Hand-over after the visit to a specialist maker of crop-spraying equipment.

They want a folding electric drone for spraying fields, to sell through farm dealers: about 3,000 a year, at a middle price. Their customers are small contractors who drive from field to field with a pickup. Dealers do the repairs, so a damaged arm or nozzle must be replaceable as a unit.

What it must do:

- Carry 20 litres of spray, 20 kg.
- Spray up to 12 L/min, with a droplet size that can be changed in flight. The water is often poorly filtered.
- Stay up for five minutes at full weight while spraying, with a fifth of the charge left.
- Run on the customer's present pack: 53.2 V, 20 Ah, 8 kg, 90 x 224 x 249 mm in the body, upright, put in from above. It has a 44 mm wide groove down each narrow side, and blade contacts that face down under an overhanging head at the top.
- Carry a plate rating of 5,760 W for the flight motors together.

Handling:

- Folded, it must fit in 900 x 700 x 800 mm. Without spray but with its battery it may weigh 35 kg.
- One person folds and unfolds it by hand, without tools. No arm may fold in flight because a single latch lets go, and the drone must know when an arm isn't locked.
- It stands on a 15 degree slope with a full tank, and survives landings at three times its full weight.

It flies programmed routes by satellite position, follows the ground and senses obstacles ahead and behind. The pilot wants a forward view, light for work at dusk, and a reading of the liquid left. Everything gets wet with pesticide and is rinsed with a hose after each day's work.

The designer's answer:

**1. What 20 litres does to the loads**

I allow 31.5 kg for the drone with its battery, so it takes off at 51.5 kg. With four rotors each lifts 51.5 x 9.81 / 4 = 126 N. A landing at three times the weight puts 379 N on each corner of the gear.

**2. Four large rotors**

A 1,092 mm propeller needs about 940 W of ideal power for 126 N, so 1,440 W a motor allows an efficiency of 65%. Four such motors make the 5,760 W rating. Propellers of 800 mm would need about 1,970 W each. Six rotors with the same total disc area would be 892 mm across, on arms about as long, with two more motors, controllers and locks to fold into the same box. Four win, at the price that the drone can't fly on after losing one. The flight controller therefore keeps it below 10 m and 7 m/s, and stops the other rotors within 0.3 s of losing one, which is to be tested. In that time their full thrust can add 6 m/s to an empty drone, which then travels about 22 m before it has fallen to the ground. So the controller also holds it within a set boundary, 30 m from people, which may leave edges unsprayed.

Spread, the rotors stand on a rectangle of 1,184 x 1,270 mm, which leaves 92 mm between the discs lengthwise.

**3. Folding long arms into a short box**

Each arm is 575 mm from pivot to rotor. Folded downward it would strike the ground, because the front pivots are only 502 mm up. So the arms fold along the sides, the front pair above the rear pair.

- The frame slopes 11 degrees down to the tail, which sets the front pivots 90 mm above the rear ones.
- With upright pivots the folded arms would lie 90 mm apart, but a propeller stands 98 mm above its tube. The front rotors would also fly 90 mm higher than the rear ones.
- All pivots therefore lean 7 degrees toward the nose. Folded arms then lie 146 mm apart, and spread rotors come to one height. Each motor is rolled 7 degrees on its tube, which brings it within 5 degrees of upright.

**4. Arm, pivot and two locks**

- The carbon tube is 40 x 37 mm. At the end of its root sleeve it sees 126 N x 477 mm = 60 N m, or 36 MPa. At an estimated full thrust of 210 N it sees 60 MPa.
- The root turns on an 8 mm alloy steel pin in two lined bushes 39.5 mm apart. In hover each takes 72 N m / 39.5 mm = 1.8 kN.
- A hand lever and a threaded stud form a toggle that rests 4 degrees past dead centre and presses the root on its stop. Set at assembly, it presses there with about 700 N, an estimate. At full thrust a front motor's roll and torque turn its arm toward folding with 210 N x sin 7° x 575 mm + 9.5 N m = 24 N m. At a lever of 50 mm the stud bears this as about 480 N, which only presses the lever further shut.
- An acetal catch holds the lever as the second lock. A magnet in the lever's tail works a switch in the tube.

**5. A frame that keeps its temper**

Side and cross beams are 30 x 45 x 2 mm boxes in 6061-T6. Welding would soften them at the corners, where the arms load them most. Forged nodes instead carry 32 mm spigots, bonded into the beams and held by M5 screws. If one beam took the whole 121 N m of an arm at full thrust, it would see about 40 MPa.

**6. Spray that tolerates dirty water**

Hydraulic nozzles have fine orifices that clog, and their droplets change with pressure. Two 80 mm spinning discs have no fine orifice, and their speed sets the droplet size. They hang under the rear rotors and tilt 20 degrees each way. Folded, they clear the ground by about 50 mm.

Two flexible-impeller pumps sit under the tank, each meant for 7.5 L/min, with an ultrasonic meter in the line. The blow-moulded HDPE tank stands on three load cells, which report the liquid left.

**7. Drives: needed against given**

| Axis | Needs | Has |
|---|---|---|
| Rotor, direct | 1,440 W at 2,400 rpm = 5.7 N m | 5.7 rated, 9.5 peak; two 6901 bearings |
| Disc, direct | 0.125 kg/s x 1,571 rad/s x (0.04 m)² = 0.31 N m, or 0.25 N m at 12 L/min in all, plus seal and air drag | 0.32 rated, 0.5 peak |
| Pump, direct | 1.5 bar x 2.7 cm³ / 2π = 0.06 N m, plus vane friction | 0.21 rated, 0.5 peak |

**8. Gear for rough ground**

The skids are 22 x 1.5 mm tube on a 440 mm track. From foot to rear bend the lever is at most 104 mm: 379 N x 104 mm / 464 mm³ = 85 MPa. Two crossbars stop the leaning legs from spreading.

**9. Power and leads**

The battery slides down two rails onto a floating blade socket. A potted power box behind the rear cross beam feeds the four arms. An upright, sealed electronics case stands in the nose. Leads run inside the arm tubes and side beams, pass beside each pivot and end in plugs. The rear arms also carry an 8 mm spray hose, with slack for the nozzle's tilt.

**Making**

- Beams and crossbars: sawn and drilled in jigs. Skids: bent soft, then aged. Nodes: forged and milled.
- Arm roots, levers, stator carriers, rotor caps, blade hubs and clamps, controller cases: die-cast A380, finished where they fit bearings, pins or screws. Cast parts need draft and even walls.
- Motor bases, saddles, sockets, tees and rests: moulded PA6-GF30. Blades: moulded glass-filled nylon. Pump parts: PBT-GF30. Covers: ASA.
- Pins, shafts and nozzle cans: turned. Bands, lead seals and impellers: pressed rubber.
- Bought: tubes, motor stators and magnets, bearings, pump and nozzle motors, battery, radars, camera, lamps, flow meter, load cells and plug-in modules.

**Assembly and service**

1. Bond and screw the frame; add the landing gear.
2. Fit arm rests, load cells, battery rails and socket.
3. Fit the nose tray and electronics, then the tail tray and power box.
4. Lower in the tank with its pumps, meter and lids; turn in two thumb screws as keepers.
5. Hang each finished arm on its pivot, then fit and set its lock.
6. Fit the covers, then the battery.

An arm comes off as a unit once its leads are unplugged on the arm and drawn out, and its lock, pivot pin and, at the rear, its hose are released. A nozzle comes off with one wing screw, its plug and its hose.

**Check against the brief**

- 20 litres: to be tested by filling a moulded tank. Lift: to be tested.
- 5,760 W at 53.2 V: met, 4 x 1,440 W. A full tank uses all of the motors' rated torque; the load falls as it empties. That leaves no margin for heat, so the windings' temperature in a full-weight hover is to be measured.
- Five minutes: 80% of 20 Ah at 145 A gives 6.6 minutes. To be tested.
- 12 L/min: pumps estimated at 15 together. To be tested, as are droplet size and clogging with dirty water.
- Present battery: its size fits, but with only about 0.2 mm of play on the rails, so the scatter of real packs is to be tested.
- Folded size: met, 813 x 622 x 719 mm against 900 x 700 x 800. Mass: met, 31.5 kg against 35.
- Folding by hand, second lock on the lever, lock signal: all provided. Lever force, estimated at 15 N, and switching point to be tested. The stud and its pins are a single load path, so one break folds an arm in flight: not met. Before release each arm needs a second, sensed lock that holds it without the stud. Its place clear of the leads at the pivot, its release by hand and its switch have still to be worked out. The preload holds a front arm on its stop up to about 700 N x 20 mm = 14 N m, no more than hover takes. Full thrust needs 24 N m / 20 mm = 1,200 N, so before release the stud must be set harder, at a higher lever force, or the stud moved further from the pivot. Play at full thrust is to be tested too.
- 15 degree slope: about 23 degrees with the centre of mass below 500 mm, an estimate. To be tested.
- Landing at three times the weight: if all four feet land together, the skids see 85 MPa against a yield of about 240 for 6061-T6; if the two rear feet take it all, 170. The legs where they are drilled for the tees, and the moulded sockets, have still to be worked out. The filled tank, about 22.6 kg, puts 9.3 kg on the front load cell and 6.6 on each rear one, and three times that is 28 and 20 kg. A rating of 20 kg would fall 8 short at the front, so all three cells are rated for 50 kg, and may read more coarsely. To be tested.
- Position, ground and obstacle sensing, forward view, lights, liquid reading: fitted; ranges and accuracy to be tested, as is flying a programmed route.
- Arm or nozzle replaced as a unit: provided; the time it takes to be tested.
- Pesticide and rinsing: to be tested. The rotor motors are open for cooling, so their windings depend on their coating, which has still to be specified.
- Price: not costed; parts, tools and labour at 3,000 a year must be added up before release.

The model doesn't yet have the second, sensed lock on each arm, which is needed before release.

Two more weak spots: the blade necks carry an estimated 30 MPa in hover and 45 at full thrust, which needs a fatigue test, and the discs overhang on 8 mm shafts at 15,000 rpm, which needs a vibration test.

design.py (build123d, millimetres) builds the pieces and their assembly, and ends with product, the parts list, where each made piece names the folder of its shop programs. Its other words: bodies: what moves as one, the first standing still; joins: how the copies of a body hold; joints: a tree, each at 0 in the pose drawn; stops: copies that meet at the end of a range; loops: pins that close a linkage; cables: drawn only; order: each copy with the way it comes from, and how far; show: about six seconds of the product at work; bends: pressed aside as the other moves; limbs: a latch, tab or flap that bends as part of its piece; yearly: how many are made in a year; spec: the ratings, loads, sizes and flows of such a product; drives: what moves each axis; tools: tool points with their payload; balances: it walks, flies, swims or balances. Part 1 of 4:

FILE: design.py
"""The nose points to -x."""
import functools
import math

from build123d import *


# Frame: it slopes down to the tail, and the fold pivots lean toward the nose
FRAME_Z, SLOPE, LEAN = 457, 11, 7
PIVOT_X, PIVOT_Y = 237, 188
BEAM_W, BEAM_H, BEAM_WALL, BEAM_Y = 30, 45, 2, 135
SIDE_SHOULDER, CROSS_SHOULDER, SPIGOT_L, SPIGOT_PLAY, SPIGOT_LEAD = 50, 78, 32, 0.2, 1  # the play is filled with epoxy
SPIGOT_POCKET, BEAM_WAY = (18, 22, 5.5, 26), 17  # width, height, corner, depth; the cable way into the side beam
SIDE_L, CROSS_L = 2 * (PIVOT_X - SIDE_SHOULDER), 2 * (PIVOT_Y - CROSS_SHOULDER)
NODE_SCREWS = [(-SIDE_SHOULDER - SPIGOT_L / 2, BEAM_Y - PIVOT_Y), (0, -CROSS_SHOULDER - SPIGOT_L / 2)]  # from the pivot
CELL_X, CELL_PITCH, CELL_H, CELL_REACH = 48, 58, 33, 40
SEAT_STUD, SEAT_FLANGE, SEAT_WASHER, SEAT_FUNNEL, KEEPER_Y = 10, 1.5, (25, 1.5), 22, 14.3  # the tank stands on three shoulder screws in the cells' funnels
RAIL_SCREWS, BAY_SCREW_Y = ((110, 12), (132, -12)), 60
NUT_HOLE, NUT_HEAD, NUT_THREAD = 6, 7, (3.5, 8)  # blind rivet nuts M4 in the beams, as set

# Fold hinge and its toggle lock, along and across the spread arm
ARM_L, TUBE_D, TUBE_BORE, SPLAY, SPREAD = 575, 40, 37, 5, 51
FOLD = 180 - SPLAY - SPREAD
TONGUE, BUSH_FLANGE, EAR, LUG_GAP, SLOT_Y, SLOT_X = 23, 1, 31.6, 17.2, -27, 46
SLOT = TONGUE + BUSH_FLANGE + 0.1
PIVOT_D, LEVER_PIN_D, LOCK_PIN_D, RUN = 8, 6, 10, 0.04
LEVER_AT, STUD_AT, LEVER_L = Vector(28, 48), Vector(48, 46), 80
DEAD_CENTRE, OVER_CENTRE = math.degrees(math.atan2(STUD_AT.Y - LEVER_AT.Y, STUD_AT.X - LEVER_AT.X)), 4
LEVER_HOME = Pos(LEVER_AT) * Rot(0, 0, DEAD_CENTRE - OVER_CENTRE)  # locked, with its tail on the tube
STUD_L = LEVER_L - (STUD_AT - LEVER_AT).length + 0.3  # set until the lever's tip takes 15 N to pass its dead centre; locked, it presses the root on its stop with 700 N
NODE_CABLE_X, NODE_CABLE_D = 35.5, 24
SENSOR, MAGNET_D, MAGNET_AT = (18, 4, 1, 3), 5, (107.5, -9.5)  # the magnet in the lever's tail gives the switch in the tube 60 mT, and under 15 mT until 2 degrees past dead centre
FLANGE_X, TUBE_START, SLEEVE_END, SLEEVE_D, SLEEVE_BORE, ROOT_BORE, CROSS_BOLT_X = 30, 38, 98, 45.5, 40.2, 32, 75
CATCH_X, CATCH_SEAT, CATCH_REACH, CATCH_BARB, LEVER_BACK = 61, 11, 20.6, 1.8, 8
REST_X, REST_W, REST_PAD, BAND_D, REST_SCREWS = 181, 22, 4.5, 46, (-47, -68)
IN_ARM = {"plus": (5, -2.7, 6), "minus": (5, 2.7, 6), "signal": (3.5, -5.8, -3.9), "nozzle": (4, 6.5, -3.9), "hose": (8, 0, -6.3), "sensor": (2.5, 7.5, 3.8)}  # each lead's diameter and lane

# Motor set, from the point where the rotor's axis meets the tube's
ROLL, TUBE_END = 7, 22
BASE_W, DECK, BASE_BOTTOM, BASE_SCREW_X, BASE_SCREW_Z, BASE_BOLT = 26, 40, -24, 16, 30, (31, -15)
FOOT_Y, DECK_R = 14, 47
MOTOR_D, STATOR_BORE, STATOR_Z, STACK = 104, 60, 50, 20
SHAFT_D, BEARING_D, BEARING_W, BEARING_Z = 12, 24, 6, (42, 64)  # 6901
CAP_Z, CLAMP_Z, FAN_D = 75, 84, 124
CLAMP_T, BLADE_ROOT, BLADE_BOLT, CLAMP_SCREWS = 6, 13, 34, (8, 13)
SHOULDER, SHOULDER_NECK, BUSH_D, BLADE_BUSH_L, PILOT_D = (8, 25, 6, 11), 2.6, 10, 12, 16  # ISO 7379: diameter, length, thread and its length
WASHER, SHIM, DISC_SPRING = 1.6, 1, (0.4, 0.9, 0.6)  # DIN 2093 C16: thickness, free and fitted height, where it gives 140 N
BLADE_Z = CLAMP_Z + CLAMP_T + WASHER + BLADE_ROOT / 2
TOP_CLAMP_Z = BLADE_Z + BLADE_ROOT / 2 + SHIM + DISC_SPRING[2]
BLADE_FOLD, BLADE_NECK, ROTOR_AIM = 92, 12, 4
# x from the bolt, leading edge, trailing edge, pitch, thickness
BLADE_ROWS = [(32, 10.5, -10.5, 0, 4.8), (54, 15, -21, 3, 6), (72, 19, -31, 10, 6.3), (100, 22, -40, 15, 6.3), (135, 24, -45, 16, 6.1), (185, 24, -45, 15, 5.8), (250, 23, -41, 12, 5.2),
              (320, 20, -35, 10, 4.4), (390, 17, -28, 8, 3.6), (460, 13, -21, 7, 2.8), (495, 9, -17, 7, 2.3), (512, 2, -14, 7, 1.8)]
ESC_X, ESC_L, ESC_W, ESC_Z, ESC_H, ESC_SCREWS = -155, 118, 54, 25, 23, (26, 32)
ESC_BOARD, ESC_POSTS, ESC_WAY_X, ESC_WAY, ESC_PAD = (104, 44), (47, 17), -41, (32, 20, 6), (35, 11, 2)
PHASE_X, ESC_SUPPLY, ESC_BUS, FET_Y = (8, 21, 34), (-43, 4.5), (-32, 0), 11  # the leads' pads and the transistors' rows on the board
LINK_CAN, LINK_AT, LINK_PITCH, CONTACT_L = (12.5, 35), (41.3, 17.5), 5, 18  # four cans, 1880 uF, bear the bridge's 23 A of ripple

# Nozzle, from its round pivot
NOZZLE_AT, NOZZLE_TILT, NOZZLE_HEAD, STALK_L, STOP_R = (-5, -78), 20, 46, 128, 16
CAN_D, CAN_L, CAN_POCKET, CAN_SCREW_R, CAN_INLET, CAN_NECK, DISC_D = 54, 60, (40.2, 26), 23, 35, 50, 80
CAN_WELL, CAN_CHANNEL_X, SPINNER_SCREW_Y, SPINNER_SEAL, SPINNER_H = (40, 6), -13, 11, (14, 4), 40
SPINNER_SHAFT, SPINNER_FLAT = 8, 3  # the motor's shaft, and its flat from the axis
HOSE_X, HOSE_TAIL, BRACKET_SCREW_Y = 40, 12, 19
UNION_Z = BASE_BOTTOM - 19  # the union hangs in the hose, which slides through the base's floor as the nozzle tilts
HOSE_SLACK = [(HOSE_X, 0, 13), (-10, 0, 13), (-55, -9, -10), (-100, 9, -10), (-145, -9, -10), (-190, 0, -10)]  # the hose's loose lie in the tube

# Landing gear: the skid's corners as (x, z) on a plane that leans inward
TRACK, SKID_LEAN, SKID_D, SKID_WALL, SKID_R, SKID_Z = 440, 12.5, 22, 1.5, 50, 14
SKID_CORNERS = [(-421, 130), (-385, SKID_Z), (-280, SKID_Z), (-165, 80), (123, 80), (240, SKID_Z), (381, SKID_Z)]
LEG_X, LEG_GAP, SOCKET_L, SOCKET_FLANGE, SOCKET_SCREWS = 207, 18, 76, 4.5, (52, 68)
LIMITER_D = 7  # steel sleeves in the sockets' flanges keep the frame screws tight
SOCKET_LUG_TURN = {-1: 0, 1: 13}  # inboard, so that the clamp's slit passes beside the sleeve
FEET_X, FOOT_SCREW, TEE_Z, BAR_D, BAR_START, TEE_BOLT = (-321, 277), 18, {-1: 265, 1: 205}, 18, 16, 30
BAR_WALL, TEE_BOSSES, CLAMP_GAP = 2.5, (16.5, 14), 0.3  # the gap at each half of a split clamp
LAMP_Y, SADDLE_Y = 95, 22

# Covers and tank: each facet is a point (x, y, z) with the bearing and the rise of its normal; those at the sides are mirrored
COVER_WALL, COVER_R, NOSE_RIM, TAIL_RIM, NOSE_FLOOR, TAIL_FLOOR = 2.5, 7, 470, 24, 428, 370
NOSE_PLAN = [(-402, 0, 180), (-402, 40, 160), (-380, 100, 146), (-300, 160, 90)]
TAIL_PLAN = [(371, 0, 0), (371, 40, 20), (349, 100, 35), (280, 160, 90)]
NOSE_SHELF = [(-329, 155, 543, 128, 79)]
NOSE_STEP = [(-284, 100, 557, 170, 48), (-249, 120, 571, 110, 78), (-240, 138, 560, 92, 30)]
NOSE_SPINE, SPINE_R = [(-388, 0, 549, 180, 44), (-360, 0, 574, 180, 77), (-211, 58, 604, 104, 47)], 18
NOSE_CROWN, CROWN_Z, NOSE_LIP = (116, 92, 45, -272), (575, 612), [(-232, 0, 604, 180, 30), (-220, 0, 614, 180, 88), (-220, 50, 606, 94, 40)]
TAIL_SHELF = [(250, 130, 67, 80, 81), (250, 157, 50, 88, 42)]  # in the frame's slope
TAIL_SPINE = [(250, 0, 95, 0, 88), (250, 56, 93, 88, 42), (345, 0, 82, 0, 52)]  # in the frame's slope
ANTENNA_AT, ANTENNA_TOP = (-226, 125), 592
LINK_ANTENNA = (40, 12, 1, 3)  # two, inside the nose
TANK_WALL, TANK_R, TANK_BLENDS, LID_AT, LID_LEAN = 2.7, 12, (5, 4, 3), (-26, 81, 662), 13
TANK_TOP = [(-203, 0, 590, 178, 2), (-201, 0, 606, 178, 39), (-203, 56, 590, 146, 1), (-199, 60, 606, 146, 37), (0, 149, 560, 90, 1), (*LID_AT, 90, 90 - LID_LEAN),
            (100, 0, 564, 2, 3), (97, 0, 616, 2, 30), (100, 118, 564, 45, 2)]
OUTLET_AT, OUTLET_RISE, OUTLET_D, OUTLET_L, MANIFOLD_AT = (-87, 0, 244), -40, 42, 19, 44
NECK_D, SLEEVE_FLANGE, OUTLET_PITCH = 36, 3, 2
PUMP_SLOPE, PUMP_Y, PUMP_DROP, PUMP_X = 21, 58, 32, -18
TANK_REAR = (49, 0, 295, 2, -14)
TANK_BELLY = (-55, 0, 255, 5, PUMP_SLOPE - 90)
TANK_LOW = [(-160, 0, 335, 178, -2), (-160, 78, 335, 135, -2), (0, 114, 450, 90, -1), (-104, 0, 267, 178, OUTLET_RISE), (-104, 80, 267, 140, -36), TANK_BELLY, TANK_REAR, (49, 92, 295, 45, -11)]
TANK_GRIP = [(0, 149, 524, 270, -14), (-38, 149, 570, 215, 0), (-28, 149, 606, 287, 46), (0, 175, 0, 90, 0)]
TANK_SUMP = [(*OUTLET_AT, 178, OUTLET_RISE), (-60, 0, 225, 90, -88), (-60, 33, 240, 90, -6), (-47, 0, 230, 2, -12), (-60, 0, 290, 90, 88)]
LID_L, LID_W, LID_R, LID_Z, LID_H, NECK_H, MOUTH = 215, 130, 26, 13.5, 13.5, 21.7, (168, 84, 14)
STRAINER_Z, VENT_AT, VENT_D = 18.7, (62, 17), 8
LID_PIN, LATCH_PIN, LID_OPEN, LATCH_OPEN, LATCH_BEAD = (114.5, 18), (-116, 6), 106.5, 124, 0.5
LID_PRESS = -math.degrees(LATCH_BEAD / (LID_PIN[0] - LATCH_PIN[0]))  # pressed down on its gasket, the lid frees the latch's bead
LID_KNUCKLES, COLLAR_KNUCKLES, HINGE_PIN = (17.2, 27.8), (22.5, 33.1), (35.6, 22)  # the pin: its outer end and its length
PUMP_SCREW, PUMP_FEET, PUMP_PLATE, PUMP_L, PUMP_PORT, PUMP_INLET_X = 16, (14, 26), 5, 22, (27, 14), -10.5
MANIFOLD_L, ELBOW_THREAD, METER_Z, METER_SCREW_Y, METER_PORT_Y, METER_INLET = 88, 14, 314, 47, 28, 11
BATTERY_X, BATTERY_T, BATTERY_W, BATTERY_Z, GROOVE_W, GROOVE_TOP = 157, 90, 224, (251, 500), 44, 470

# Avionics and power, from the cross beams' outer faces
CARRIER, CARRIER_Z, CARRIER_GAP, CARRIER_LUGS = (220, 84), -10, 26, [(x, y) for x in (-120, 120) for y in (-16, 12)]
CARRIER_BOARD, CARRIER_POSTS = (208, 72), [(x, y) for x in (-72, 72) for y in (-3, 31)]
MODULE, MODULE_X, MODULE_PLUG_Y = (64, 70, 16), (-67, 0, 67), 14
ARM_SOCKETS = [(x, y) for x in (-92, 92) for y in (0, 24)]
ROW_SOCKETS = [(-88 + 19.5 * k, -26) for k in range(10)] + [(-54, 0), (54, 0)]
FEED_SOCKET, XT30, XT90 = ROW_SOCKETS[9], (5, 1.9), (10.9, 4.7)  # pitch and hole of the connectors' pins
POWER_BOARD, POWER_POSTS, POWER_SOCKETS, BUSBAR_Y = (150, 60), [(x, y) for x in (-69, 69) for y in (-24, 24)], (-54, -28, 28, 54), 21.5
POWER_Z, POWER_SEAT, POWER_H, PAD_T, LUG_HOLE, LUG_REACH, AUX_X, NOZZLE_OUTLET = 20, 9.5, 20, 2.8, 4.5, 15, 68, (41, -4)
OUTLETS, FUSE_RISE, POWER_CAN_X = [(-AUX_X, 0), (-NOZZLE_OUTLET[0], NOZZLE_OUTLET[1]), NOZZLE_OUTLET], 12, 10  # the XT30s for avionics and nozzles, each with its fuse
BOX_SCREWS, INSERT = [(s * BAY_SCREW_Y, -POWER_Z) for s in (-1, 1)], (6, 7)
RADAR_X, RADAR_H, RADAR_SCREWS, CAMERA_AT = 272, 74, 28, (-332, 76)
LEAD_PLUG = (8, 4)  # the keyed M8 socket on radars and camera


def tan(degrees):
    return math.tan(math.radians(degrees))


def polar(r, degrees):
    return r * math.cos(math.radians(degrees)), r * math.sin(math.radians(degrees))


def signs(x, y):
    return [(i * x, j * y) for i in (-1, 1) for j in (-1, 1)]


def aim(bearing, rise):
    return Vector(*polar(polar(1, rise)[0], bearing), polar(1, rise)[1])


def point(place, *at):
    return (place * Pos(*at)).position


def toward(place, *way):
    return point(place, *way) - place.position


def facing(at, way, x_dir=None):
    """A place whose z looks along way."""
    return Plane(origin=at, z_dir=way, x_dir=x_dir).location


# Sketches
def disc(d, x=0, y=0):
    with BuildSketch() as sketch:
        with Locations((x, y)):
            Circle(d / 2)
    return sketch.face()


def outline(*corners):
    """A polygon; a third number rounds that corner."""
    with BuildSketch() as sketch:
        Polygon(*[c[:2] for c in corners], align=None)
        for c in corners:
            if len(c) > 2 and c[2]:
                fillet(sketch.vertices().sort_by_distance((*c[:2], 0))[0], c[2])
    return sketch.face() if sketch.face().normal_at().Z > 0 else -sketch.face()


def rect(w, h, r=0, x=0, y=0):
    return outline(*[(x + i * w / 2, y + j * h / 2, r) for i, j in ((-1, -1), (1, -1), (1, 1), (-1, 1))])


def hull(spots):
    """The outline round octagons of the given (centre, radius)."""
    points = sorted((at.X + x, at.Y + y) for at, r in spots for x, y in [polar(r, 22.5 + 45 * k) for k in range(8)])
    rim = []
    for run in (points, points[::-1]):
        half = []
        for p in run:
            while len(half) > 1 and (Vector(half[-1]) - Vector(half[-2])).cross(Vector(p) - Vector(half[-2])).Z < 1e-6:
                half.pop()
            half.append(p)
        rim += half[:-1]
    return outline(*rim)


def hexagon(across):
    return outline(*[polar(across / math.sqrt(3), 60 * k) for k in range(6)])


# Features of the piece that is being built
FLIP = Rot(180, 0, 0)


def prism(sketch, z0, z1, taper=0, on=Plane.XY):
    """The sketch extruded from z0, narrowing toward z1 by the draft angle taper."""
    with BuildPart() as part:
        extrude(sketch, amount=abs(z1 - z0), dir=(0, 0, 1))
        if taper:
            draft(part.faces().sort_by(Axis.Z)[1:-1], Plane.XY, taper)
    body = part.solid() if z1 > z0 else part.solid().mirror(Plane.XY)
    return (on.location if isinstance(on, Plane) else on) * Pos(0, 0, z0) * body


def pad(sketch, z0, z1, taper=0, on=Plane.XY):
    add(prism(sketch, z0, z1, taper, on))


def pocket(sketch, z0, z1, taper=0, on=Plane.XY):
    add(prism(sketch, z0, z1, taper, on), mode=Mode.SUBTRACT)


def keep(sketch, z0, z1, on=Plane.XY):
    add(prism(sketch, z0, z1, 0, on), mode=Mode.INTERSECT)


def drafted(sketch, height, taper):
    """Widest at the parting plane."""
    return prism(sketch, 0, height, taper).fuse(prism(sketch, 0, -height, taper))


def pad_both(sketch, height, taper):
    add(drafted(sketch, height, taper))


def lathed(*profile, on=Plane.XY):
    """The (r, z) profile revolved about z."""
    section = Plane.XZ * outline(*profile)
    with BuildPart() as part:
        revolve(section, Axis.Z)
    return (on.location if isinstance(on, Plane) else on) * part.solid()


def turn(*profile, on=Plane.XY, mode=Mode.ADD):
    add(lathed(*profile, on=on), mode=mode)


def holes(d, spots, z0, z1, on=Plane.XY):
    add([prism(disc(d, *spot), z0, z1, 0, on) for spot in spots], mode=Mode.SUBTRACT)


def drilled(table):
    """Jig holes: (place whose z looks out of the hole, diameter, depth, blind)."""
    for place, d, depth, *blind in table:
        turn((0, 1), (d / 2, 1), (d / 2, -depth), (0, -depth - (0.3 * d if blind else 0)), on=place, mode=Mode.SUBTRACT)


def faceted(facets, inset, sides=(1, -1)):
    """The convex body behind these facets and their mirror images, each set in by inset."""
    body = Solid.make_box(1600, 1600, 1600, Plane((-800, -800, -500)))
    for x, y, z, bearing, rise in facets:
        for side in sides if bearing % 180 else (1,):
            normal = aim(side * bearing, rise)
            body = body.split(Plane(Vector(x, side * y, z) - normal * inset, z_dir=normal), Keep.BOTTOM)
    return body


def softened(facets, r, wall=0, sides=(1, -1)):
    """That body with its edges rounded to r; with wall, the room inside it."""
    return faceted(facets, r, sides).offset_3d([], r - wall, kind=Kind.ARC)


def on_facet(facet, side, **given):
    """The place on a facet at a given y and x or z; its z looks outward and its x runs along the facet, square to the aircraft's y."""
    at, normal = Vector(facet[0], side * facet[1], facet[2]), aim(side * facet[3], facet[4])
    step = Vector(*[given[k] - v if k in given else 0 for k, v in zip("xyz", at)])
    free = Vector(*[k not in given for k in "xyz"])
    return facing(at + step - free * (step.dot(normal) / free.dot(normal)), normal, normal.cross(Vector(0, 1, 0)))


# Places. end: -1 at the nose, 1 at the tail; side: -1 on the left, 1 on the right
CORNERS = [(end, side) for end in (-1, 1) for side in (-1, 1)]
FRAME = Pos(0, 0, FRAME_Z) * Rot(0, SLOPE, 0)
IN_NODE = Rot(0, SLOPE + LEAN, 0)
LEVER_IN_NODE = Vector(LEVER_AT.X, -LEVER_AT.Y).rotate(Axis.Z, SPREAD)


def hinge_at(end, side):
    return FRAME * Pos(end * PIVOT_X, side * PIVOT_Y, 0) * IN_NODE.inverse()


def node_at(end, side):
    return hinge_at(end, side) * Rot(0, 90 - 90 * end, 0)


def arm_at(end, side):
    return hinge_at(end, side) * Rot(0, 0, side * SPLAY if end < 0 else 180 - side * SPLAY)


def root_at(end, side):
    """As the arm, turned over where that brings +y to the lever's side."""
    return arm_at(end, side) * Rot(90 + 90 * end * side, 0, 0)


def motor_at(end, side):
    return arm_at(end, side) * Pos(ARM_L, 0, 0) * Rot(side * ROLL, 0, 0)


def open_lock():
    """Lever and stud with the arm folded, each placed from the root."""
    a = LEVER_AT.rotate(Axis.Z, FOLD)
    span = STUD_AT - a
    swing = math.acos((LEVER_L ** 2 + span.length ** 2 - STUD_L ** 2) / (2 * LEVER_L * span.length))
    lever = Pos(a) * Rot(0, 0, math.degrees(math.atan2(span.Y, span.X) + swing))
    along = point(lever, LEVER_L, 0, 0) - STUD_AT
    return lever, Pos(STUD_AT) * Rot(0, 0, math.degrees(math.atan2(along.Y, along.X)))


def skid_at(side):
    """x along the aircraft, z up the skid's plane."""
    return Pos(0, side * TRACK / 2, SKID_Z) * Rot(side * SKID_LEAN, 0, 0)


def on_skid(x, z):
    return Vector(x, 0, (z - SKID_Z) / polar(1, SKID_LEAN)[0])


def leg(end):
    """Where a leg's axis meets the frame's underside, and the way down the leg, on the skid's plane."""
    under = point(FRAME, end * LEG_X, 0, -BEAM_H / 2)
    top = on_skid(under.X, under.Z)
    return top, (on_skid(*SKID_CORNERS[0 if end < 0 else -1]) - top).normalized()


def skid_path():
    ends = [top + down * LEG_GAP for top, down in (leg(-1), leg(1))]
    return [ends[0], *[on_skid(*c) for c in SKID_CORNERS], ends[1]]


def socket_at(end, side):
    """z down the leg; the frame's underside tilts about this y."""
    top, down = point(skid_at(side), *leg(end)[0]), toward(skid_at(side), *leg(end)[1])
    under = toward(FRAME, 0, 0, -1)
    return facing(top, down, under - down * under.dot(down))


def tee_at(end, side):
    """On the leg at the crossbar's height: x along the bar, inward; y in the plane of bar and leg."""
    top, down = point(skid_at(side), *leg(end)[0]), toward(skid_at(side), *leg(end)[1])
    inward = Vector(0, -side, 0)
    return facing(top + down * ((TEE_Z[end] - top.Z) / down.Z), down.cross(inward), inward)


TEE_SKEW = sum(math.degrees(math.asin(leg(end)[1].Z * -polar(1, SKID_LEAN)[1])) for end in (-1, 1)) / 2


def lid_at(side):
    return Pos(LID_AT[0], side * LID_AT[1], LID_AT[2]) * Rot(-side * LID_LEAN, 0, 0)


OUTLET = facing(OUTLET_AT, aim(180, OUTLET_RISE), (0, 1, 0))


def pump_at(side):
    """On the motor's face: z forward along the shaft, y toward the tank."""
    belly = on_facet(TANK_BELLY, side, x=PUMP_X, y=side * PUMP_Y)
    out, along = toward(belly, 0, 0, 1), toward(belly, -1, 0, 0)
    return facing(belly.position + out * PUMP_DROP, along, along.cross(out))


def rest_at(end, side):
    """z toward the hinge, x toward the beam on the right side; the rear rests are the front ones turned over."""
    front = arm_at(-1, side) * facing((REST_X + REST_W / 2, 0, 0), (-1, 0, 0), (0, -1, 0))
    return FRAME * Rot(0, 90 + 90 * end, 0) * FRAME.inverse() * front


def nozzle_at(side):
    """On the round pivot: z along it, y up, x toward the hinge."""
    return motor_at(1, side) * facing((NOZZLE_AT[0], 0, NOZZLE_AT[1]), (0, 1, 0), (-1, 0, 0))


def bay_at(end):
    """On a cross beam's outer face: z away from the frame, y up."""
    return FRAME * facing((end * (PIVOT_X + BEAM_W / 2), 0, 0), (end, 0, 0), (0, end, 0))


# ---------------------------------------------------------------- covers and tank
def walls(plan, z, rises):
    return [(x, y, z, bearing, rise) for (x, y, bearing), rise in zip(plan, rises)]


def rim_screws(plan):
    """Four places 7 mm inside the rim, one on each slanted facet."""
    spots = [Vector(x, y) + aim(bearing + (90 if x > 0 else -90), 0) * 32 - aim(bearing, 0) * 7 for x, y, bearing in plan[1:3]]
    return [(v.X, side * v.Y) for v in spots for side in (-1, 1)]


def crown(wall):
    (length, width, r, x), inset = NOSE_CROWN, wall / polar(1, 30)[0]
    with BuildPart() as dome:
        pad(rect(length - 2 * inset, width - 2 * inset, r - inset, x), CROWN_Z[0], CROWN_Z[1] - wall, 30)
        fillet(dome.edges().group_by(Axis.Z)[-1], COVER_R - wall)
    return dome.part


@functools.cache
def nose_body(wall=0):
    front, ends = walls(NOSE_PLAN, NOSE_RIM, (10, 10, 10, 3)), [(-110, 0, 0, 0, 0), (0, 0, 440, 0, -90)]
    with BuildPart() as body:
        add(softened(front + NOSE_SHELF + ends, COVER_R, wall))
        add(softened(front[:3] + NOSE_SPINE + [(-120, 0, 0, 0, 0), (0, 0, 445, 0, -90), (0, 128, 0, 90, 0)], SPINE_R, wall))
        add(softened(NOSE_STEP + [(-125, 0, 0, 0, 0), (0, 0, 530, 0, -90)], COVER_R, wall))
        add(softened(NOSE_LIP + [(-130, 0, 0, 0, 0), (0, 0, 560, 0, -90)], COVER_R, wall))
        add(crown(wall))
        for side in (-1, 1):
            turn((0, 520), (18 - wall, 520), (15 - wall, ANTENNA_TOP - wall, 4 - wall), (0, ANTENNA_TOP - wall), on=Pos(ANTENNA_AT[0], side * ANTENNA_AT[1], 0))
    return body.part


def cover_bosses(spots, rim, clip, pilot):
    for spot in spots:
        add(prism(disc(7, *spot), rim + 60, rim, 0.55).intersect(clip))
        pocket(disc(2.5, *spot), rim, rim + pilot, 0.55)


def nose_trims():
    """What the tank and the hinges take out of the nose cover."""
    window = outline((-312, 450), (-303, 529, 12), (-140, 549), (-140, 450))
    return [prism(outline((-208, -58), (-208, 58), (-151, 145), (-151, 170), (0, 170), (0, -170), (-151, -170), (-151, -145)), 430, 640),
            prism(window, 140, 170, on=Plane.XZ), prism(window, -170, -140, on=Plane.XZ)]


def make_nose_cover():
    with BuildPart() as cover:
        add(nose_body())
        add(nose_body(COVER_WALL), mode=Mode.SUBTRACT)
        cover_bosses(rim_screws(NOSE_PLAN), NOSE_RIM, nose_body(COVER_WALL / 2), 20)
        split(bisect_by=Plane.XY.offset(NOSE_RIM))
        add(nose_trims(), mode=Mode.SUBTRACT)
    return cover.part


def tray_wells(spots, rim, outer):
    """Wells from below, with a ledge at the rim for each cover screw."""
    for spot in spots:
        add(prism(disc(14, *spot), rim - 60, rim, 1).intersect(outer))
        pocket(disc(9.4, *spot), rim - 60, rim - 3, 1)
    holes(3.3, spots, rim - 4, rim + 1)


NOSE_BACK = bay_at(-1)
NOSE_GROMMETS = [Pos(0, side * 62, 0) * NOSE_BACK * Pos(0, -55, 0) for side in (-1, 1)]


@functools.cache
def nose_tray_body(wall=0):
    back = (*NOSE_BACK.position, 0, -SLOPE)
    return softened(walls(NOSE_PLAN, NOSE_RIM, (-33, -30, -30, -22)) + [back, (0, 0, NOSE_FLOOR, 0, -90), (0, 0, 530, 0, 90)], COVER_R, wall)


def nose_tray_holes():
    floor = lambda x, y, d: (facing((x, y, NOSE_FLOOR), (0, 0, -1)), d, 4)
    return ([(NOSE_BACK * Pos(s * BAY_SCREW_Y, 0, 0) * FLIP, 4.5, 4) for s in (-1, 1)] + [(g * FLIP, 25, 4) for g in NOSE_GROMMETS]
            + [floor(-RADAR_X - 12, s * RADAR_SCREWS, 4.5) for s in (-1, 1)] + [floor(CAMERA_AT[0] + s * 12, CAMERA_AT[1], 3.4) for s in (-1, 1)]
            + [floor(-RADAR_X - 22, 0, 14), floor(*CAMERA_AT, 10)])


def nose_wall():
    return outline((-102, -45), (102, -45), (96, 12, 8), (-96, 12, 8))


def nose_tray_moulding():
    with BuildPart() as tray:
        add(nose_tray_body())
        add(nose_tray_body(COVER_WALL), mode=Mode.SUBTRACT)
        tray_wells(rim_screws(NOSE_PLAN), NOSE_RIM, nose_tray_body(COVER_WALL / 2))
        split(bisect_by=Plane.XY.offset(NOSE_RIM), keep=Keep.BOTTOM)
        pad(nose_wall(), 0, COVER_WALL, on=NOSE_BACK)  # rear wall
        for y in (-170, 112):
            pocket(outline((-312, 475), (-305, 457, 8), (-240, 457), (-240, 475)), y, y + 58, on=Plane.XZ)
    return tray.part


def make_nose_tray():
    with BuildPart() as tray:
        add(nose_tray_moulding())
        drilled(nose_tray_holes())
    return tray.part


TAIL_RECESS, TAIL_DIMPLES = (262, 44, 76, 10), (31, 26)  # middle, length, width, depth; the dimples, from its middle


@functools.cache
def tail_body(wall=0):
    back = walls(TAIL_PLAN, TAIL_RIM, (24, 22, 20, 3))
    with BuildPart() as body:
        add(softened(back + TAIL_SHELF + [(150, 0, 0, 180, 0), (0, 0, 0, 0, -90)], COVER_R, wall))
        add(softened(back[:3] + TAIL_SPINE + [(160, 0, 0, 180, 0), (0, 0, 10, 0, -90), (0, 110, 0, 90, 0)], COVER_R, wall))
        x, length, width, depth = TAIL_RECESS
        pocket(rect(length + 2 * wall, width + 2 * wall, 6 + wall, x), 100, 95 - depth - wall, 10)
        for dx, y in signs(*TAIL_DIMPLES) if not wall else ():
            pocket(disc(12, x + dx, y), 97, 93.8 - dx * tan(2), 20)
    return body.part


def tail_trims():
    """What the battery and the hinges take out of the tail cover."""
    bay = outline((100, -170), (100, 170), (182, 170), (182, 117), (204, 117), (204, 48), (222, 48), (222, -48), (204, -48), (204, -117), (182, -117), (182, -170))
    window = outline((170, 10), (170, 29), (297, 54, 10), (315, 10))
    return [prism(bay, -10, 120), prism(window, 140, 170, on=Plane.XZ), prism(window, -170, -140, on=Plane.XZ)]


def make_tail_cover():
    with BuildPart() as cover:
        add(tail_body())
        add(tail_body(COVER_WALL), mode=Mode.SUBTRACT)
        cover_bosses(rim_screws(TAIL_PLAN), TAIL_RIM, tail_body(COVER_WALL / 2), 11.5)
        split(bisect_by=Plane.XY.offset(TAIL_RIM))
        add(tail_trims(), mode=Mode.SUBTRACT)
    return cover.part


TAIL_UNDER = FRAME.inverse() * Pos(0, 0, TAIL_FLOOR) * FLIP
TAIL_GROMMETS = [TAIL_UNDER * Pos(282, -78, 0)]


@functools.cache
def tail_tray_body(wall=0):
    front = (PIVOT_X + BEAM_W / 2, 0, 10, 180, -0.7)
    return softened(walls(TAIL_PLAN, TAIL_RIM, (-19, -19, -19, -14)) + [front, (*TAIL_UNDER.position, 0, SLOPE - 90), (0, 0, 60, 0, 90)], COVER_R, wall)


def tail_tray_holes():
    bay = FRAME.inverse() * bay_at(1)
    return ([(bay * Pos(s * BAY_SCREW_Y, 0, 0) * FLIP, 5.5, 4) for s in (-1, 1)] + [(g, 25, 4) for g in TAIL_GROMMETS]
            + [(TAIL_UNDER * Pos(RADAR_X + 12, s * RADAR_SCREWS, 0), 4.5, 4) for s in (-1, 1)] + [(TAIL_UNDER * Pos(RADAR_X + 22, 0, 0), 14, 4)])


def tail_tray_moulding():
    with BuildPart() as tray:
        add(tail_tray_body())
        add(tail_tray_body(COVER_WALL), mode=Mode.SUBTRACT)
        tray_wells(rim_screws(TAIL_PLAN), TAIL_RIM, tail_tray_body(COVER_WALL / 2))
        split(bisect_by=Plane.XY.offset(TAIL_RIM), keep=Keep.BOTTOM)
        for side in (-1, 1):
            pad(rect(12, 12, 2, side * BAY_SCREW_Y, 0), 0, PAD_T, on=FRAME.inverse() * bay_at(1))
        pocket(rect(40, 220, 0, 250), 10, 30)
        for y in (-170, 104):
            pocket(outline((240, 30), (240, -50), (268, -50), (272, -23), (308, -14, 8), (313, 30)), y, y + 66, on=Plane.XZ)
    return tray.part


def make_tail_tray():
    with BuildPart() as tray:
        add(tail_tray_moulding())
        drilled(tail_tray_holes())
    return tray.part


TANK_SEAT = (*point(FRAME, 0, BEAM_Y, BEAM_H / 2 + CELL_H), 172, SLOPE - 90)


@functools.cache
def tank_body(wall=0):
    body = softened(TANK_TOP + [TANK_SEAT], TANK_R, wall)
    lower = softened(TANK_LOW + [(0, 0, 580, 90, 88), (92, 0, 500, 2, 0)], TANK_R, wall), softened(TANK_SUMP, 8, wall), prism(disc(NECK_D - 2 * wall), -14, OUTLET_L + wall, on=OUTLET)
    for part, r in zip(lower, TANK_BLENDS):
        joined = body.fuse(part).solid()
        body = joined.fillet(r + wall, new_edges(body, part, combined=joined))
    return body.cut(*[softened(TANK_GRIP + [(140, 0, 0, 0, 0)], 8, -wall, (side,)) for side in (-1, 1)]).solid()


METER = facing(on_facet(TANK_REAR, 1, y=METER_SCREW_Y, z=METER_Z).position - Vector(0, METER_SCREW_Y, 0), aim(0, TANK_REAR[4]), aim(0, TANK_REAR[4] - 90)) * Pos(0, 0, 1.2)


def tank_foot(x, y):
    """Where a rivet nut in the tank's shoulder stands on a load cell."""
    up, normal = toward(FRAME, 0, 0, 1), aim(*TANK_SEAT[3:])
    rise = (Vector(TANK_SEAT[:3]) - point(FRAME, x, abs(y), 0)).dot(normal) / up.dot(normal)
    return FRAME * Pos(x, y, round(rise - SEAT_FLANGE - 0.25, 1))


TANK_FEET = [tank_foot(CELL_X, -BEAM_Y), tank_foot(CELL_X, BEAM_Y), tank_foot(CELL_REACH - PIVOT_X, 0)]


def tank_nuts():
    pumps = [pump_at(side) * Pos(s * PUMP_FEET[1], PUMP_DROP, -PUMP_FEET[0]) * Rot(90, 0, 0) for side in (-1, 1) for s in (-1, 1)]
    return pumps + [METER * Pos(0, side * METER_SCREW_Y, -1) for side in (-1, 1)]


SEAT_NUTS = [place * Pos(0, 0, SEAT_FLANGE) * FLIP for place in TANK_FEET]


GAUGE = on_facet(TANK_LOW[3], 1, y=52, z=285)


def make_tank():
    with BuildPart() as tank:
        add(tank_body())
        add(tank_body(TANK_WALL), mode=Mode.SUBTRACT)
        for side in (-1, 1):
            pocket(rect(*MOUTH), -6, 2, on=lid_at(side))
        drilled([(place, 7, 5) for place in tank_nuts()] + [(place, 9, 5) for place in SEAT_NUTS] + [(GAUGE, 16, 5)])
    return tank.part


# ---------------------------------------------------------------- frame
REST_FACE = Plane(rest_at(-1, 1).inverse() * FRAME * facing((0, BEAM_Y + BEAM_W / 2, 0), (0, 1, 0)))


def rest_screws(side):
    """Where the rest's screws bear on its pad."""
    seat = REST_FACE.offset(REST_PAD)
    spots = [seat.intersect(Axis((0, y, 9), (1, 0, 0))) for y in REST_SCREWS]
    return [facing((side * v.X, v.Y, v.Z), (side * seat.z_dir.X, 0, seat.z_dir.Z)) for v in spots]


def beam(length, clear, nuts, access=()):
    with BuildPart() as part:
        pad(rect(BEAM_W, BEAM_H, 2.5), -length / 2, length / 2, on=Plane.YZ)
        pocket(rect(BEAM_W - 2 * BEAM_WALL, BEAM_H - 2 * BEAM_WALL, 0.5), -length, length, on=Plane.YZ)
        drilled([(place, 5.5, BEAM_H + 1) for place in clear] + [(place, NUT_HOLE, 5) for place in nuts] + [(place, ACCESS_D, 5) for place in access])
        for place in nuts:
            turn((0, 0), (NUT_HEAD / 2, 0), (0, -NUT_HEAD / 2), on=place, mode=Mode.SUBTRACT)
    return part.part


def end_holes(length):
    return [Pos(s * (length - SPIGOT_L) / 2, 0, BEAM_H / 2) for s in (-1, 1)]


def side_beam_nuts(side):
    own = (FRAME * Pos(0, side * BEAM_Y, 0)).inverse()
    rests = [own * rest_at(end, side) * at * Pos(0, 0, -REST_PAD) for end in (-1, 1) for at in rest_screws(side)]
    cell = [Pos(CELL_X + s * CELL_PITCH / 2, 0, BEAM_H / 2) for s in (-1, 1)]
    return rests + cell + [facing((x, -side * BEAM_W / 2, z), (0, -side, 0)) for x, z in RAIL_SCREWS]


def cross_beam_nuts():
    return [place for s in (-1, 1) for place in (Pos(s * CELL_PITCH / 2, 0, BEAM_H / 2), facing((s * BAY_SCREW_Y, BEAM_W / 2, 0), (0, 1, 0)))]


ACCESS_D, ACCESS_HOLES = 10.5, [facing((s * BAY_SCREW_Y, -BEAM_W / 2, 0), (0, -1, 0)) for s in (-1, 1)]  # for the power box's screws


def make_side_beam(side=1):
    return beam(SIDE_L, end_holes(SIDE_L), side_beam_nuts(side))


def make_cross_beam():
    return beam(CROSS_L, end_holes(CROSS_L), cross_beam_nuts(), ACCESS_HOLES)


SPIGOT = (BEAM_W - 2 * BEAM_WALL - SPIGOT_PLAY, BEAM_H - 2 * BEAM_WALL - SPIGOT_PLAY, 2)
SPIGOTS = [IN_NODE * facing((-SIDE_SHOULDER, BEAM_Y - PIVOT_Y, 0), (-1, 0, 0), (0, 1, 0)), IN_NODE * facing((0, -CROSS_SHOULDER, 0), (0, -1, 0), (1, 0, 0))]
SLOT_SIDE = [(-70, SLOT), (SLOT_X, SLOT, 6.5), (SLOT_X, LUG_GAP), (90, LUG_GAP)]
NODE_WALL = BEAM_Y + BEAM_W / 2 - PIVOT_Y


def node_forging(lumps=0):
    """lumps: how far the stock for the spigots stands out."""
    a, outer, inner, cross = LEVER_IN_NODE, NODE_WALL + 1.5, NODE_WALL - 31.5, -CROSS_SHOULDER - 3 - lumps
    with BuildPart() as node:
        pad_both(outline((-64, outer), (-64, inner), (-24, inner, 6), (-24, cross), (22, cross), (22, outer)), 46, 3)
        keep(rect(300, 300), -BEAM_H / 2, BEAM_H / 2, on=IN_NODE)
        for z in (47, -4) if lumps else ():
            pad(outline((-58, outer), (-56 - lumps, outer, 4), (-56 - lumps, inner, 4), (-58, inner)), 0, z, 3)
        pad_both(outline((-8, NODE_WALL - 2, 3), (44, NODE_WALL - 2, 5), (44, -6, 12), (26, 22, 12), (-8, 32, 12), (-36, 8, 12), (-30, -20, 10), (-10, -29, 3)), EAR, 3)
        pad_both(outline((30, NODE_WALL - 1.5, 4), (a.X + 9.5, NODE_WALL - 1.5, 4), (a.X + 9.5, a.Y + 9.5, 9), (30, a.Y + 9.5, 4)), TONGUE, 3)
        for z in (EAR, -EAR):
            for recess in (outline((-25, -15, 3), (-3, -25, 3), (-3, -13, 3), (-14, -2, 3), (-29, 2, 3)), outline((3, -31, 3), (37, -31, 3), (37, -9, 3), (14, -2, 3), (3, -13, 3)),
                           outline((-26, 7, 2), (-13, 5, 2), (0, 14, 3), (13, 5, 2), (28, 0, 2), (20, 17, 3), (-7, 25, 3))):
                pocket(recess, z, z - math.copysign(2.5, z), 7)
    return node.part


def spigot():
    with BuildPart() as part:
        pad(rect(*SPIGOT), 0, SPIGOT_L)
        chamfer(part.edges().group_by(Axis.Z)[-1], SPIGOT_LEAD)
    return part.part


def make_node(side=1):
    with BuildPart() as node:
        add(node_forging())
        for place in SPIGOTS:
            pocket(rect(80, 72), 0, 60, on=place)
            add(place * spigot())
            pocket(rect(*SPIGOT_POCKET[:3]), SPIGOT_L - SPIGOT_POCKET[3], SPIGOT_L, on=place)
        pocket(outline(*SLOT_SIDE, *[(c[0], -c[1], *c[2:]) for c in SLOT_SIDE[::-1]]), -50, -SLOT_Y, on=Plane.XZ)
        holes(NODE_CABLE_D, [(NODE_CABLE_X, 0)], 0, 45, on=Plane.XZ)
        holes(BEAM_WAY, [(0, 0)], -85, 10, on=SPIGOTS[0])
        holes(PIVOT_D, [(0, 0)], -40, 40)
        holes(LEVER_PIN_D, [tuple(LEVER_IN_NODE)[:2]], -40, 40)
        holes(5, NODE_SCREWS, -30, 30, on=IN_NODE)
        if side < 0:
            mirror(about=Plane.XZ, mode=Mode.REPLACE)
    return node.part


def rest_web():
    return prism(outline((10, 20), (24, 11.7), (31, 7.1), (61, -34), (64, -34), (64, -77), (41, -77, 6), (4, -26)), 0, REST_W, 0.6)


def rest_moulding(side=1):
    with BuildPart() as rest:
        add(rest_web())
        room = prism(outline((0, 0), (22, 8.8), (28.7, 5.3), (52, -26.7), (52, -90), (-20, -90)), 0, REST_W - 3, 0.6)
        add(room.split(REST_FACE.offset(REST_PAD)).cut(prism(disc(54.8), REST_W, -1, 0.6)), mode=Mode.SUBTRACT)
        pad(outline((10, -10), (12, -13), (52, -39), (52, -35.5), (13, -10)), REST_W - 1, 6, 0.6)
        pad(outline((-20, -28.4, 1.5), (-9, -26.4), (26.6, -26.6, 26), (26.6, 26.6, 26), (-9, 26.4), (-20, 28.4, 1.5)), 0, REST_W, 0.6)
        pocket(disc(BAND_D - 0.5), REST_W, 0, 0.6)  # it squeezes the band by 12%
        pocket(outline((0, 21.9), (-9, 21.9), (-24, 26), (-24, -26), (-9, -21.9), (0, -21.9)), REST_W, 0, 0.6)
        split(bisect_by=REST_FACE)
        if side < 0:
            mirror(about=Plane.YZ, mode=Mode.REPLACE)
    return rest.part


def make_arm_rest(side=1):
    with BuildPart() as rest:
        add(rest_moulding(side))
        drilled([(at, 4.5, 8) for at in rest_screws(side)])
    return rest.part


RAIL_AT = [facing((BATTERY_X, side * (BEAM_Y - BEAM_W / 2), GROOVE_TOP), (0, -side, 0), (1, 0, 0)) for side in (-1, 1)]


HOOK_X, HOOK_W, HOOK_ROOT, HOOK_Y = -32, 16, -12, BATTERY_Z[1] - GROOVE_TOP + 0.3  # the right rail's hook over the battery's top


def hook_plan():
    return prism(rect(HOOK_W, HOOK_Y + 44, 0, HOOK_X, HOOK_Y / 2 - 4), 0, 12, 1)


def make_battery_rail(side=1):
    spots, half, y = [tuple(point(RAIL_AT[1].inverse() * FRAME, x, BEAM_Y, z))[:2] for x, z in RAIL_SCREWS], GROOVE_W / 2, HOOK_Y
    with BuildPart() as rail:
        if side > 0:  # the battery pushes it aside, and so does a thumb, with 25 N
            pad(outline((-24, 2), (-24, 5), (-14, 7.7), (y, 7.7), (y + 0.1, 11.5), (y + 1.5, 11.5), (y + 11, 6), (y + 18, 5), (y + 18, 2.4), (y + 10, 3.4), (y + 4, 4.7), (HOOK_ROOT, 4.7), (-17, 2)), -50, -10, on=Plane.YZ)
            add(hook_plan(), mode=Mode.INTERSECT)
        pad(outline((-56, -16, 6), (-56, -52, 6), (0, -62), (0, -16)), 0, 5)
        pad(outline((-half, 0, 5), (-half, -102, 3), (4 - half, -110, 2), (half - 4, -110, 2), (half, -102, 3), (half, 0, 5)), 0, 15, 0.6)
        for y in (-15, -41.5, -68, -94.5):
            pocket(rect(GROOVE_W - 7, 23, 2.5, 0, y), 0, 12, 1)
        holes(4.5, spots, -1, 6)
        if side < 0:
            mirror(about=Plane.XZ, mode=Mode.REPLACE)
    return rail.part


# ---------------------------------------------------------------- landing gear
def skid_holes():
    return [skid_at(1).inverse() * facing(tee_at(end, 1).position, toward(skid_at(1), *leg(end)[1].cross(Vector(0, 1, 0)))) * Pos(0, 0, SKID_D / 2) for end in (-1, 1)]


def make_skid():
    points = skid_path()
    with BuildPart() as skid:
        with BuildLine() as path:
            FilletPolyline(*points, radius=SKID_R)
        with BuildSketch(Plane(points[0], z_dir=points[1] - points[0])):
            Circle(SKID_D / 2)
            Circle(SKID_D / 2 - SKID_WALL, mode=Mode.SUBTRACT)
        sweep(path=path.line)
        drilled([(place, 6.5, SKID_D + 1) for place in skid_holes()])
    return skid.part


SOCKET_BORE = (Pos(0, 0, SOCKET_L), SKID_D, SOCKET_L - LEG_GAP, True)


def socket_face(end, side):
    """The frame's underside, seen from the socket."""
    return socket_at(end, side).inverse() * FRAME * Pos(0, 0, -BEAM_H / 2) * FLIP


def socket_holes(end, side):
    flange = [socket_face(end, side) * Pos(end * (PIVOT_X + x), -side * (PIVOT_Y + y), SOCKET_FLANGE) for x, y in NODE_SCREWS]
    return [(place, LIMITER_D, 7) for place in flange] + [(socket_lug(end, side) * facing((19, 6.2, z), (0, 1, 0)), 4.5, 14) for z in SOCKET_SCREWS]


def socket_lug(end, side):
    """x toward the middle of the aircraft."""
    inward = toward(socket_at(end, side).inverse(), -end, -side * tan(SOCKET_LUG_TURN[end]), 0)
    return Rot(0, 0, math.degrees(math.atan2(inward.Y, inward.X)))


def socket_skin(end, side):
    return [prism(disc(29.6), -16, SOCKET_L, 0.55), prism(rect(26.4, 14, 2, 13), -24, SOCKET_L, 0.55, socket_lug(end, side))]


def socket_moulding(end, side):
    face, lug = socket_face(end, side), socket_lug(end, side)
    along, across = [place.position for place, *_ in socket_holes(end, side)[:2]]
    corner = point(face, end * (PIVOT_X - 4), -side * (BEAM_Y - 9), SOCKET_FLANGE)
    with BuildPart() as socket:
        for web in (((along, 10), (Vector(), 18), (corner, 12)), ((corner, 11), (across, 10))):
            pad(hull(web), -60, 60)
        keep(rect(900, 900), 0, SOCKET_FLANGE, on=face)
        add(socket_skin(end, side))
        split(bisect_by=Plane(face))
        pocket(disc(SKID_D - 0.2), SOCKET_L, -20, 0.55)
        pocket(rect(28, 3.4, 0, 14), SOCKET_L, -26, 0.52, on=lug)
    return socket.part


def make_leg_socket(end=1, side=1):
    with BuildPart() as socket:
        add(socket_moulding(end, side))
        drilled(socket_holes(end, side) + [SOCKET_BORE])
    return socket.part


TEE_LEG = facing((0, 0, 0), (*polar(1, 90 - TEE_SKEW), 0))


def tee_cores():
    return [prism(disc(SKID_D + 0.3), -32, 32, on=TEE_LEG), prism(disc(BAR_D + 0.2), 0, 46, on=Plane.YZ)]


def make_tee_half(side=1):
    with BuildPart() as tee:
        turn((0, -28.5), (13.5, -27.5), (14.5, -22), (14.5, 22), (13.5, 27.5), (0, 28.5), on=TEE_LEG)
        turn((0, 0), (12.5, 0), (12.5, 41.5), (0, 42.5), on=Plane.YZ)
        pad(outline((8, -20), (34, -8), (34, 8), (14, 20)), 0, 2.8)
        for x, height in zip((0, TEE_BOLT), TEE_BOSSES):
            pad(disc(10.5, x), 0, height, 2)
        add(tee_cores(), mode=Mode.SUBTRACT)
        split(bisect_by=Plane.XY.offset(CLAMP_GAP))
        holes(4.5, [(0, 0), (TEE_BOLT, 0)], 0, 18)
        if side < 0:
            mirror(about=Plane.XY, mode=Mode.REPLACE)
    return tee.part


def bar_length(end):
    return round(2 * (tee_at(end, 1).position.Y - BAR_START) - 0.2, 1)


def bar_holes(end):
    lean = toward(tee_at(end, 1), 0, 0, 1)
    ends = [facing((0, s * (tee_at(end, 1).position.Y - TEE_BOLT), 0), lean) * Pos(0, 0, BAR_D / 2) for s in (-1, 1)]
    return ends + [Pos(0, s * (LAMP_Y if end < 0 else SADDLE_Y), BAR_D / 2) for s in (-1, 1)]


def make_crossbar(end=1):
    with BuildPart() as bar:
        pad(disc(BAR_D), -bar_length(end) / 2, bar_length(end) / 2, on=Plane.XZ)
        holes(BAR_D - 2 * BAR_WALL, [(0, 0)], -300, 300, on=Plane.XZ)
        drilled([(place, 4.5, BAR_D + 1) for place in bar_holes(end)])
    return bar.part


FOOT_BOLT = facing((5.2, FOOT_SCREW, 0), (1, 0, 0))


def foot_moulding():
    with BuildPart() as foot:
        pad_both(outline((-14.3, 6, 9), (-14.3, -8, 8), (-7, -SKID_Z, 5), (7, -SKID_Z, 5), (14.3, -8, 8), (14.3, 6, 9), (5.2, 13.5), (5.2, 25), (-5.2, 25), (-5.2, 13.5)), 22, 0.55)
        keep(outline((-15, -22), (-8, -22), (20, -7), (26, -3), (26, 3), (20, 7), (-8, 22), (-15, 22)), -20, 20, on=Plane.YZ)
        for z in (22, -22):
            pocket(disc(SKID_D + 0.4), z, 0, 0.55)
            pocket(rect(2, 24, 0, 0, 17), z, 0, 0.55)
    return foot.part


def make_foot():
    with BuildPart() as foot:
        add(foot_moulding())
        drilled([(FOOT_BOLT, 4.5, 12)])
    return foot.part


SADDLE_UNDER = -BAR_D / 2 - 3.5


def make_radar_saddle():
    with BuildPart() as saddle:
        for y in (-34, 34):
            pad(rect(82, 4, 1, 0, y), SADDLE_UNDER, 10, 0.6)
        keep(outline((-42, -20), (42, -20), (42, 5), (30, 7), (22, 0), (14, 8), (9.4, 8), (9, -9, 8.6), (-9, -9, 8.6), (-9.4, 8), (-14, 8), (-22, 0), (-30, 7), (-42, 5)), -50, 50, on=Plane.XZ)
        pad(rect(84, 74, 3), SADDLE_UNDER, -BAR_D / 2)
        holes(4.5, [(0, -SADDLE_Y), (0, SADDLE_Y)], -20, 0)
        holes(10, [(-24, 0)], -20, 0)
    return saddle.part


RADAR_FACE = facing((31 + 38 * tan(7), 0, 38), aim(0, -7), (0, 1, 0))


def radar_hood(wall):
    return faceted([(31, 0, 0, 0, -7), (0, 47, 0, 90, -1), (0, 0, 0, 0, -90), (-18 - 2 * wall, 0, 0, 180, -1), (0, 0, RADAR_H + 2 * wall, 0, 90)], wall)

def radar_bracket_moulding():
    with BuildPart() as bracket:
        add(radar_hood(0))
        fillet(bracket.edges().filter_by(lambda e: e.center().X > 30 and 5 < e.center().Z < 70), 5)
        add(radar_hood(3), mode=Mode.SUBTRACT)
        for x in (-8, 22):
            for side in (-1, 1):
                pocket(rect(3.5, 4, 0, x, side * 48.2), 0, 22, 0.6)
        holes(4.5, [(12, -RADAR_SCREWS), (12, RADAR_SCREWS)], -1, 4)
        holes(14, [(20, 0)], -1, 4)
    return bracket.part


def radar_bracket_holes():
    return [(RADAR_FACE * Pos(x, 0, 0), d, 5) for x, d in ((-RADAR_SCREWS, 4.5), (0, 10), (RADAR_SCREWS, 4.5))]


def make_radar_bracket():
    with BuildPart() as bracket:
        add(radar_bracket_moulding())
        drilled(radar_bracket_holes())
    return bracket.part


# ---------------------------------------------------------------- arm root and lock
CATCH_AT = facing((CATCH_X + 5, CATCH_SEAT, 0), (-1, 0, 0), (0, 0, 1))


def stop_corner(x):
    """A corner of the root's lobe, which lies on the floor of the node's slot when the arm is spread."""
    at = Vector(x, SLOT_Y - 0.3).rotate(Axis.Z, -SPREAD)
    return at.X, -at.Y


def root_slides():
    window = prism(rect(90, 34.6, 2, FLANGE_X - 44.6), -62, 18, 0.6, Plane.XZ).fuse(prism(rect(56, 34.6, 2, -24), -62, 30, 0.6, Plane.XZ))
    fork = prism(rect(40, 8.4, 1, STUD_AT.X), -62, -26, 0.6, Plane.XZ)
    dents = [prism(rect(4.6, 6, 0.8, (FLANGE_X + TUBE_START) / 2, z), -62, -23, 0.6, Plane.XZ) for z in (-16.5, 16.5)] + [prism(rect(20, 42, 0, FLANGE_X), -62, -57, on=Plane.XZ)]
    bore = lathed((0, FLANGE_X - 1), (ROOT_BORE / 2, FLANGE_X - 1), (ROOT_BORE / 2 + 0.3, TUBE_START), (19.2, TUBE_START), (19.8, SLEEVE_END - 1), (20.8, SLEEVE_END), (20.8, SLEEVE_END + 1), (0, SLEEVE_END + 1), on=Plane.YZ)
    return window.fuse(fork, *dents), bore


def cored(d, at, height):
    """A hole that the die leaves under size, tapering from both faces."""
    for z in (height, -height):
        pocket(disc(d, *at), z, 0, 1)


def root_casting():
    x, y = STUD_AT.X, STUD_AT.Y
    with BuildPart() as root:
        pad_both(outline((TUBE_START, -25, 2), (TUBE_START, 26, 2), (28, 27, 5), (12, 38, 6), stop_corner(29), stop_corner(12), (-23, 4, 14), (-14, -21.5, 14), (20, -25, 8)), TONGUE, 1)
        turn((0, FLANGE_X), (SLEEVE_D / 2, FLANGE_X), (SLEEVE_D / 2, SLEEVE_END - 1), (SLEEVE_D / 2 - 1, SLEEVE_END), (0, SLEEVE_END), on=Plane.YZ)
        pad_both(outline((x - 12, 17), (x + 15, 17), (x + 8.5, y - 4), (x + 8.5, y + 8.5, 8), (x - 8.5, y + 8.5, 8), (x - 8.5, y - 4)), 11.5, 1)
        pad_both(rect(32, SLEEVE_D + 0.2, 0, CROSS_BOLT_X + 4), 10, 3)
        add(prism(disc(13, CROSS_BOLT_X), -25, 25, on=Plane.XZ).intersect(drafted(rect(20, 49.04, 0, CROSS_BOLT_X), 8, 0.55)))
        keeper = [(4.5, -CATCH_REACH - 8), (4.5, -CATCH_REACH - 2.65), (7, -CATCH_REACH - 0.15), (7, 2 - CATCH_REACH), (4.5, 4.5 - CATCH_REACH)]
        add(prism(outline(*keeper, *[(-u, v) for u, v in keeper[::-1]]), -1, 11, on=LEVER_HOME * CATCH_AT).intersect(LEVER_HOME * drafted(rect(9, 60, 0, CATCH_X), 8, 2)))
        add(list(root_slides()), mode=Mode.SUBTRACT)
        cored(BUSH_D - 0.6, (0, 0), TONGUE)
        cored(LOCK_PIN_D - 0.6, (x, y), 11.5)
    return root.part


def make_arm_root():
    with BuildPart() as root:
        add(root_casting())
        holes(SLEEVE_BORE, [(0, 0)], TUBE_START, SLEEVE_END + 1, on=Plane.YZ)
        holes(BUSH_D, [(0, 0)], -30, 30)
        holes(LOCK_PIN_D, [(STUD_AT.X, STUD_AT.Y)], -30, 30)
        holes(4.5, [(CROSS_BOLT_X, 0)], -26, 26, on=Plane.XZ)
    return root.part


LEVER_HALF = LUG_GAP - 0.2
CATCH_SCREW = facing((CATCH_X, CATCH_SEAT, 0), (0, -1, 0))
MAGNET_SEAT = facing((*MAGNET_AT, 0), aim(OVER_CENTRE - DEAD_CENTRE - 90, 0))
SENSOR_AT = facing((round((LEVER_HOME * MAGNET_SEAT).position.X), TUBE_BORE / 2 - 0.12, 0), (0, -1, 0), (1, 0, 0))  # glued on the tube's wall, in line with the cross bolt


def lever_slide():
    return prism(rect(24, 8.4, 1, LEVER_L - 2), 30, -6, 0.6, Plane.XZ)


def lever_casting():
    y = CATCH_SEAT
    with BuildPart() as lever:
        pad_both(outline((-4, 5), (8, y + LEVER_BACK, 10), (74, y + LEVER_BACK, 16), (89, 8, 10), (107, -3.3, 10), (124, 1.5, 2), (125, -3.5, 2), (106, -11.1, 12), (84, -2), (78, 2), (72, y, 3), (12, y, 3), (4, -1)), LEVER_HALF, 1)
        pad_both(disc(14), LEVER_HALF, 1)
        pad_both(disc(16.5, LEVER_L), LEVER_HALF, 1)
        flank = [(-10, 18), (12, 18), (40, 14), (70, 14), (92, 10), (130, 10)]
        keep(outline(*flank, *[(x, -z) for x, z in flank[::-1]]), -30, 30, on=Plane.XZ)
        add(lever_slide(), mode=Mode.SUBTRACT)
        cored(LEVER_PIN_D - 0.6, (0, 0), LEVER_HALF)
        cored(LOCK_PIN_D - 0.6, (LEVER_L, 0), 14)
    return lever.part


def make_lock_lever():
    with BuildPart() as lever:
        add(lever_casting())
        holes(LEVER_PIN_D, [(0, 0)], -30, 30)
        holes(LOCK_PIN_D, [(LEVER_L, 0)], -30, 30)
        drilled([(CATCH_SCREW, 3, LEVER_BACK + 1), (MAGNET_SEAT, MAGNET_D + 0.1, 2, True)])
    return lever.part


CATCH_HOLE = facing((0, -1.6, 5), (0, -1, 0))


def catch_moulding():
    """Both faces of each barb slope at 45 degrees: 10 N at the lever's tip draws it off its keeper."""
    y, tip = -CATCH_REACH, 7.2 - CATCH_BARB
    leg = [(8.8, 0), (8.8, y - 0.6), (7.5, y - 1.9), (9.1, y - 3.6), (7.9, y - 4.7), (tip, y - CATCH_BARB - 0.3), (tip, y - CATCH_BARB), (7.2, y), (7.2, -1.6)]
    with BuildPart() as catch:
        pad(outline(*leg, *[(-x, y) for x, y in leg[::-1]]), 0, 10, 0.5)
    return catch.part


def make_lock_catch():
    with BuildPart() as catch:
        add(catch_moulding())
        drilled([(CATCH_HOLE, 3.3, 3)])
    return catch.part


def sleeve_pin_profile(d, grip, head):
    r = (d - RUN) / 2
    return [(r - 0.4, -grip), (r, 0.4 - grip), (r, 0), (head / 2, 0), (head / 2, 2), (head / 2 - 1, 3)]


PIVOT_PIN, LEVER_PIN = (PIVOT_D, 2 * EAR, 15), (LEVER_PIN_D, 2 * TONGUE, 11)
PIN_TAPS = {PIVOT_D: (4, 3.3, 6.2, 7.4), LEVER_PIN_D: (4, 3.3, 11, 14)}  # thread, drill, thread's depth, drill's depth; the pivot is solid from its ear on


def sleeve_pin(d, grip, head):
    thread, drill, tapped, deep = PIN_TAPS[d]
    with BuildPart() as pin:
        turn((0, deep + 0.3 * drill - grip), (drill / 2, deep - grip), (drill / 2, tapped - grip), (thread / 2, tapped - grip), (thread / 2, -grip), *sleeve_pin_profile(d, grip, head), (0, 3))
    return pin.part


def make_pivot_pin():
    return sleeve_pin(*PIVOT_PIN)


def make_lever_pin():
    return sleeve_pin(*LEVER_PIN)
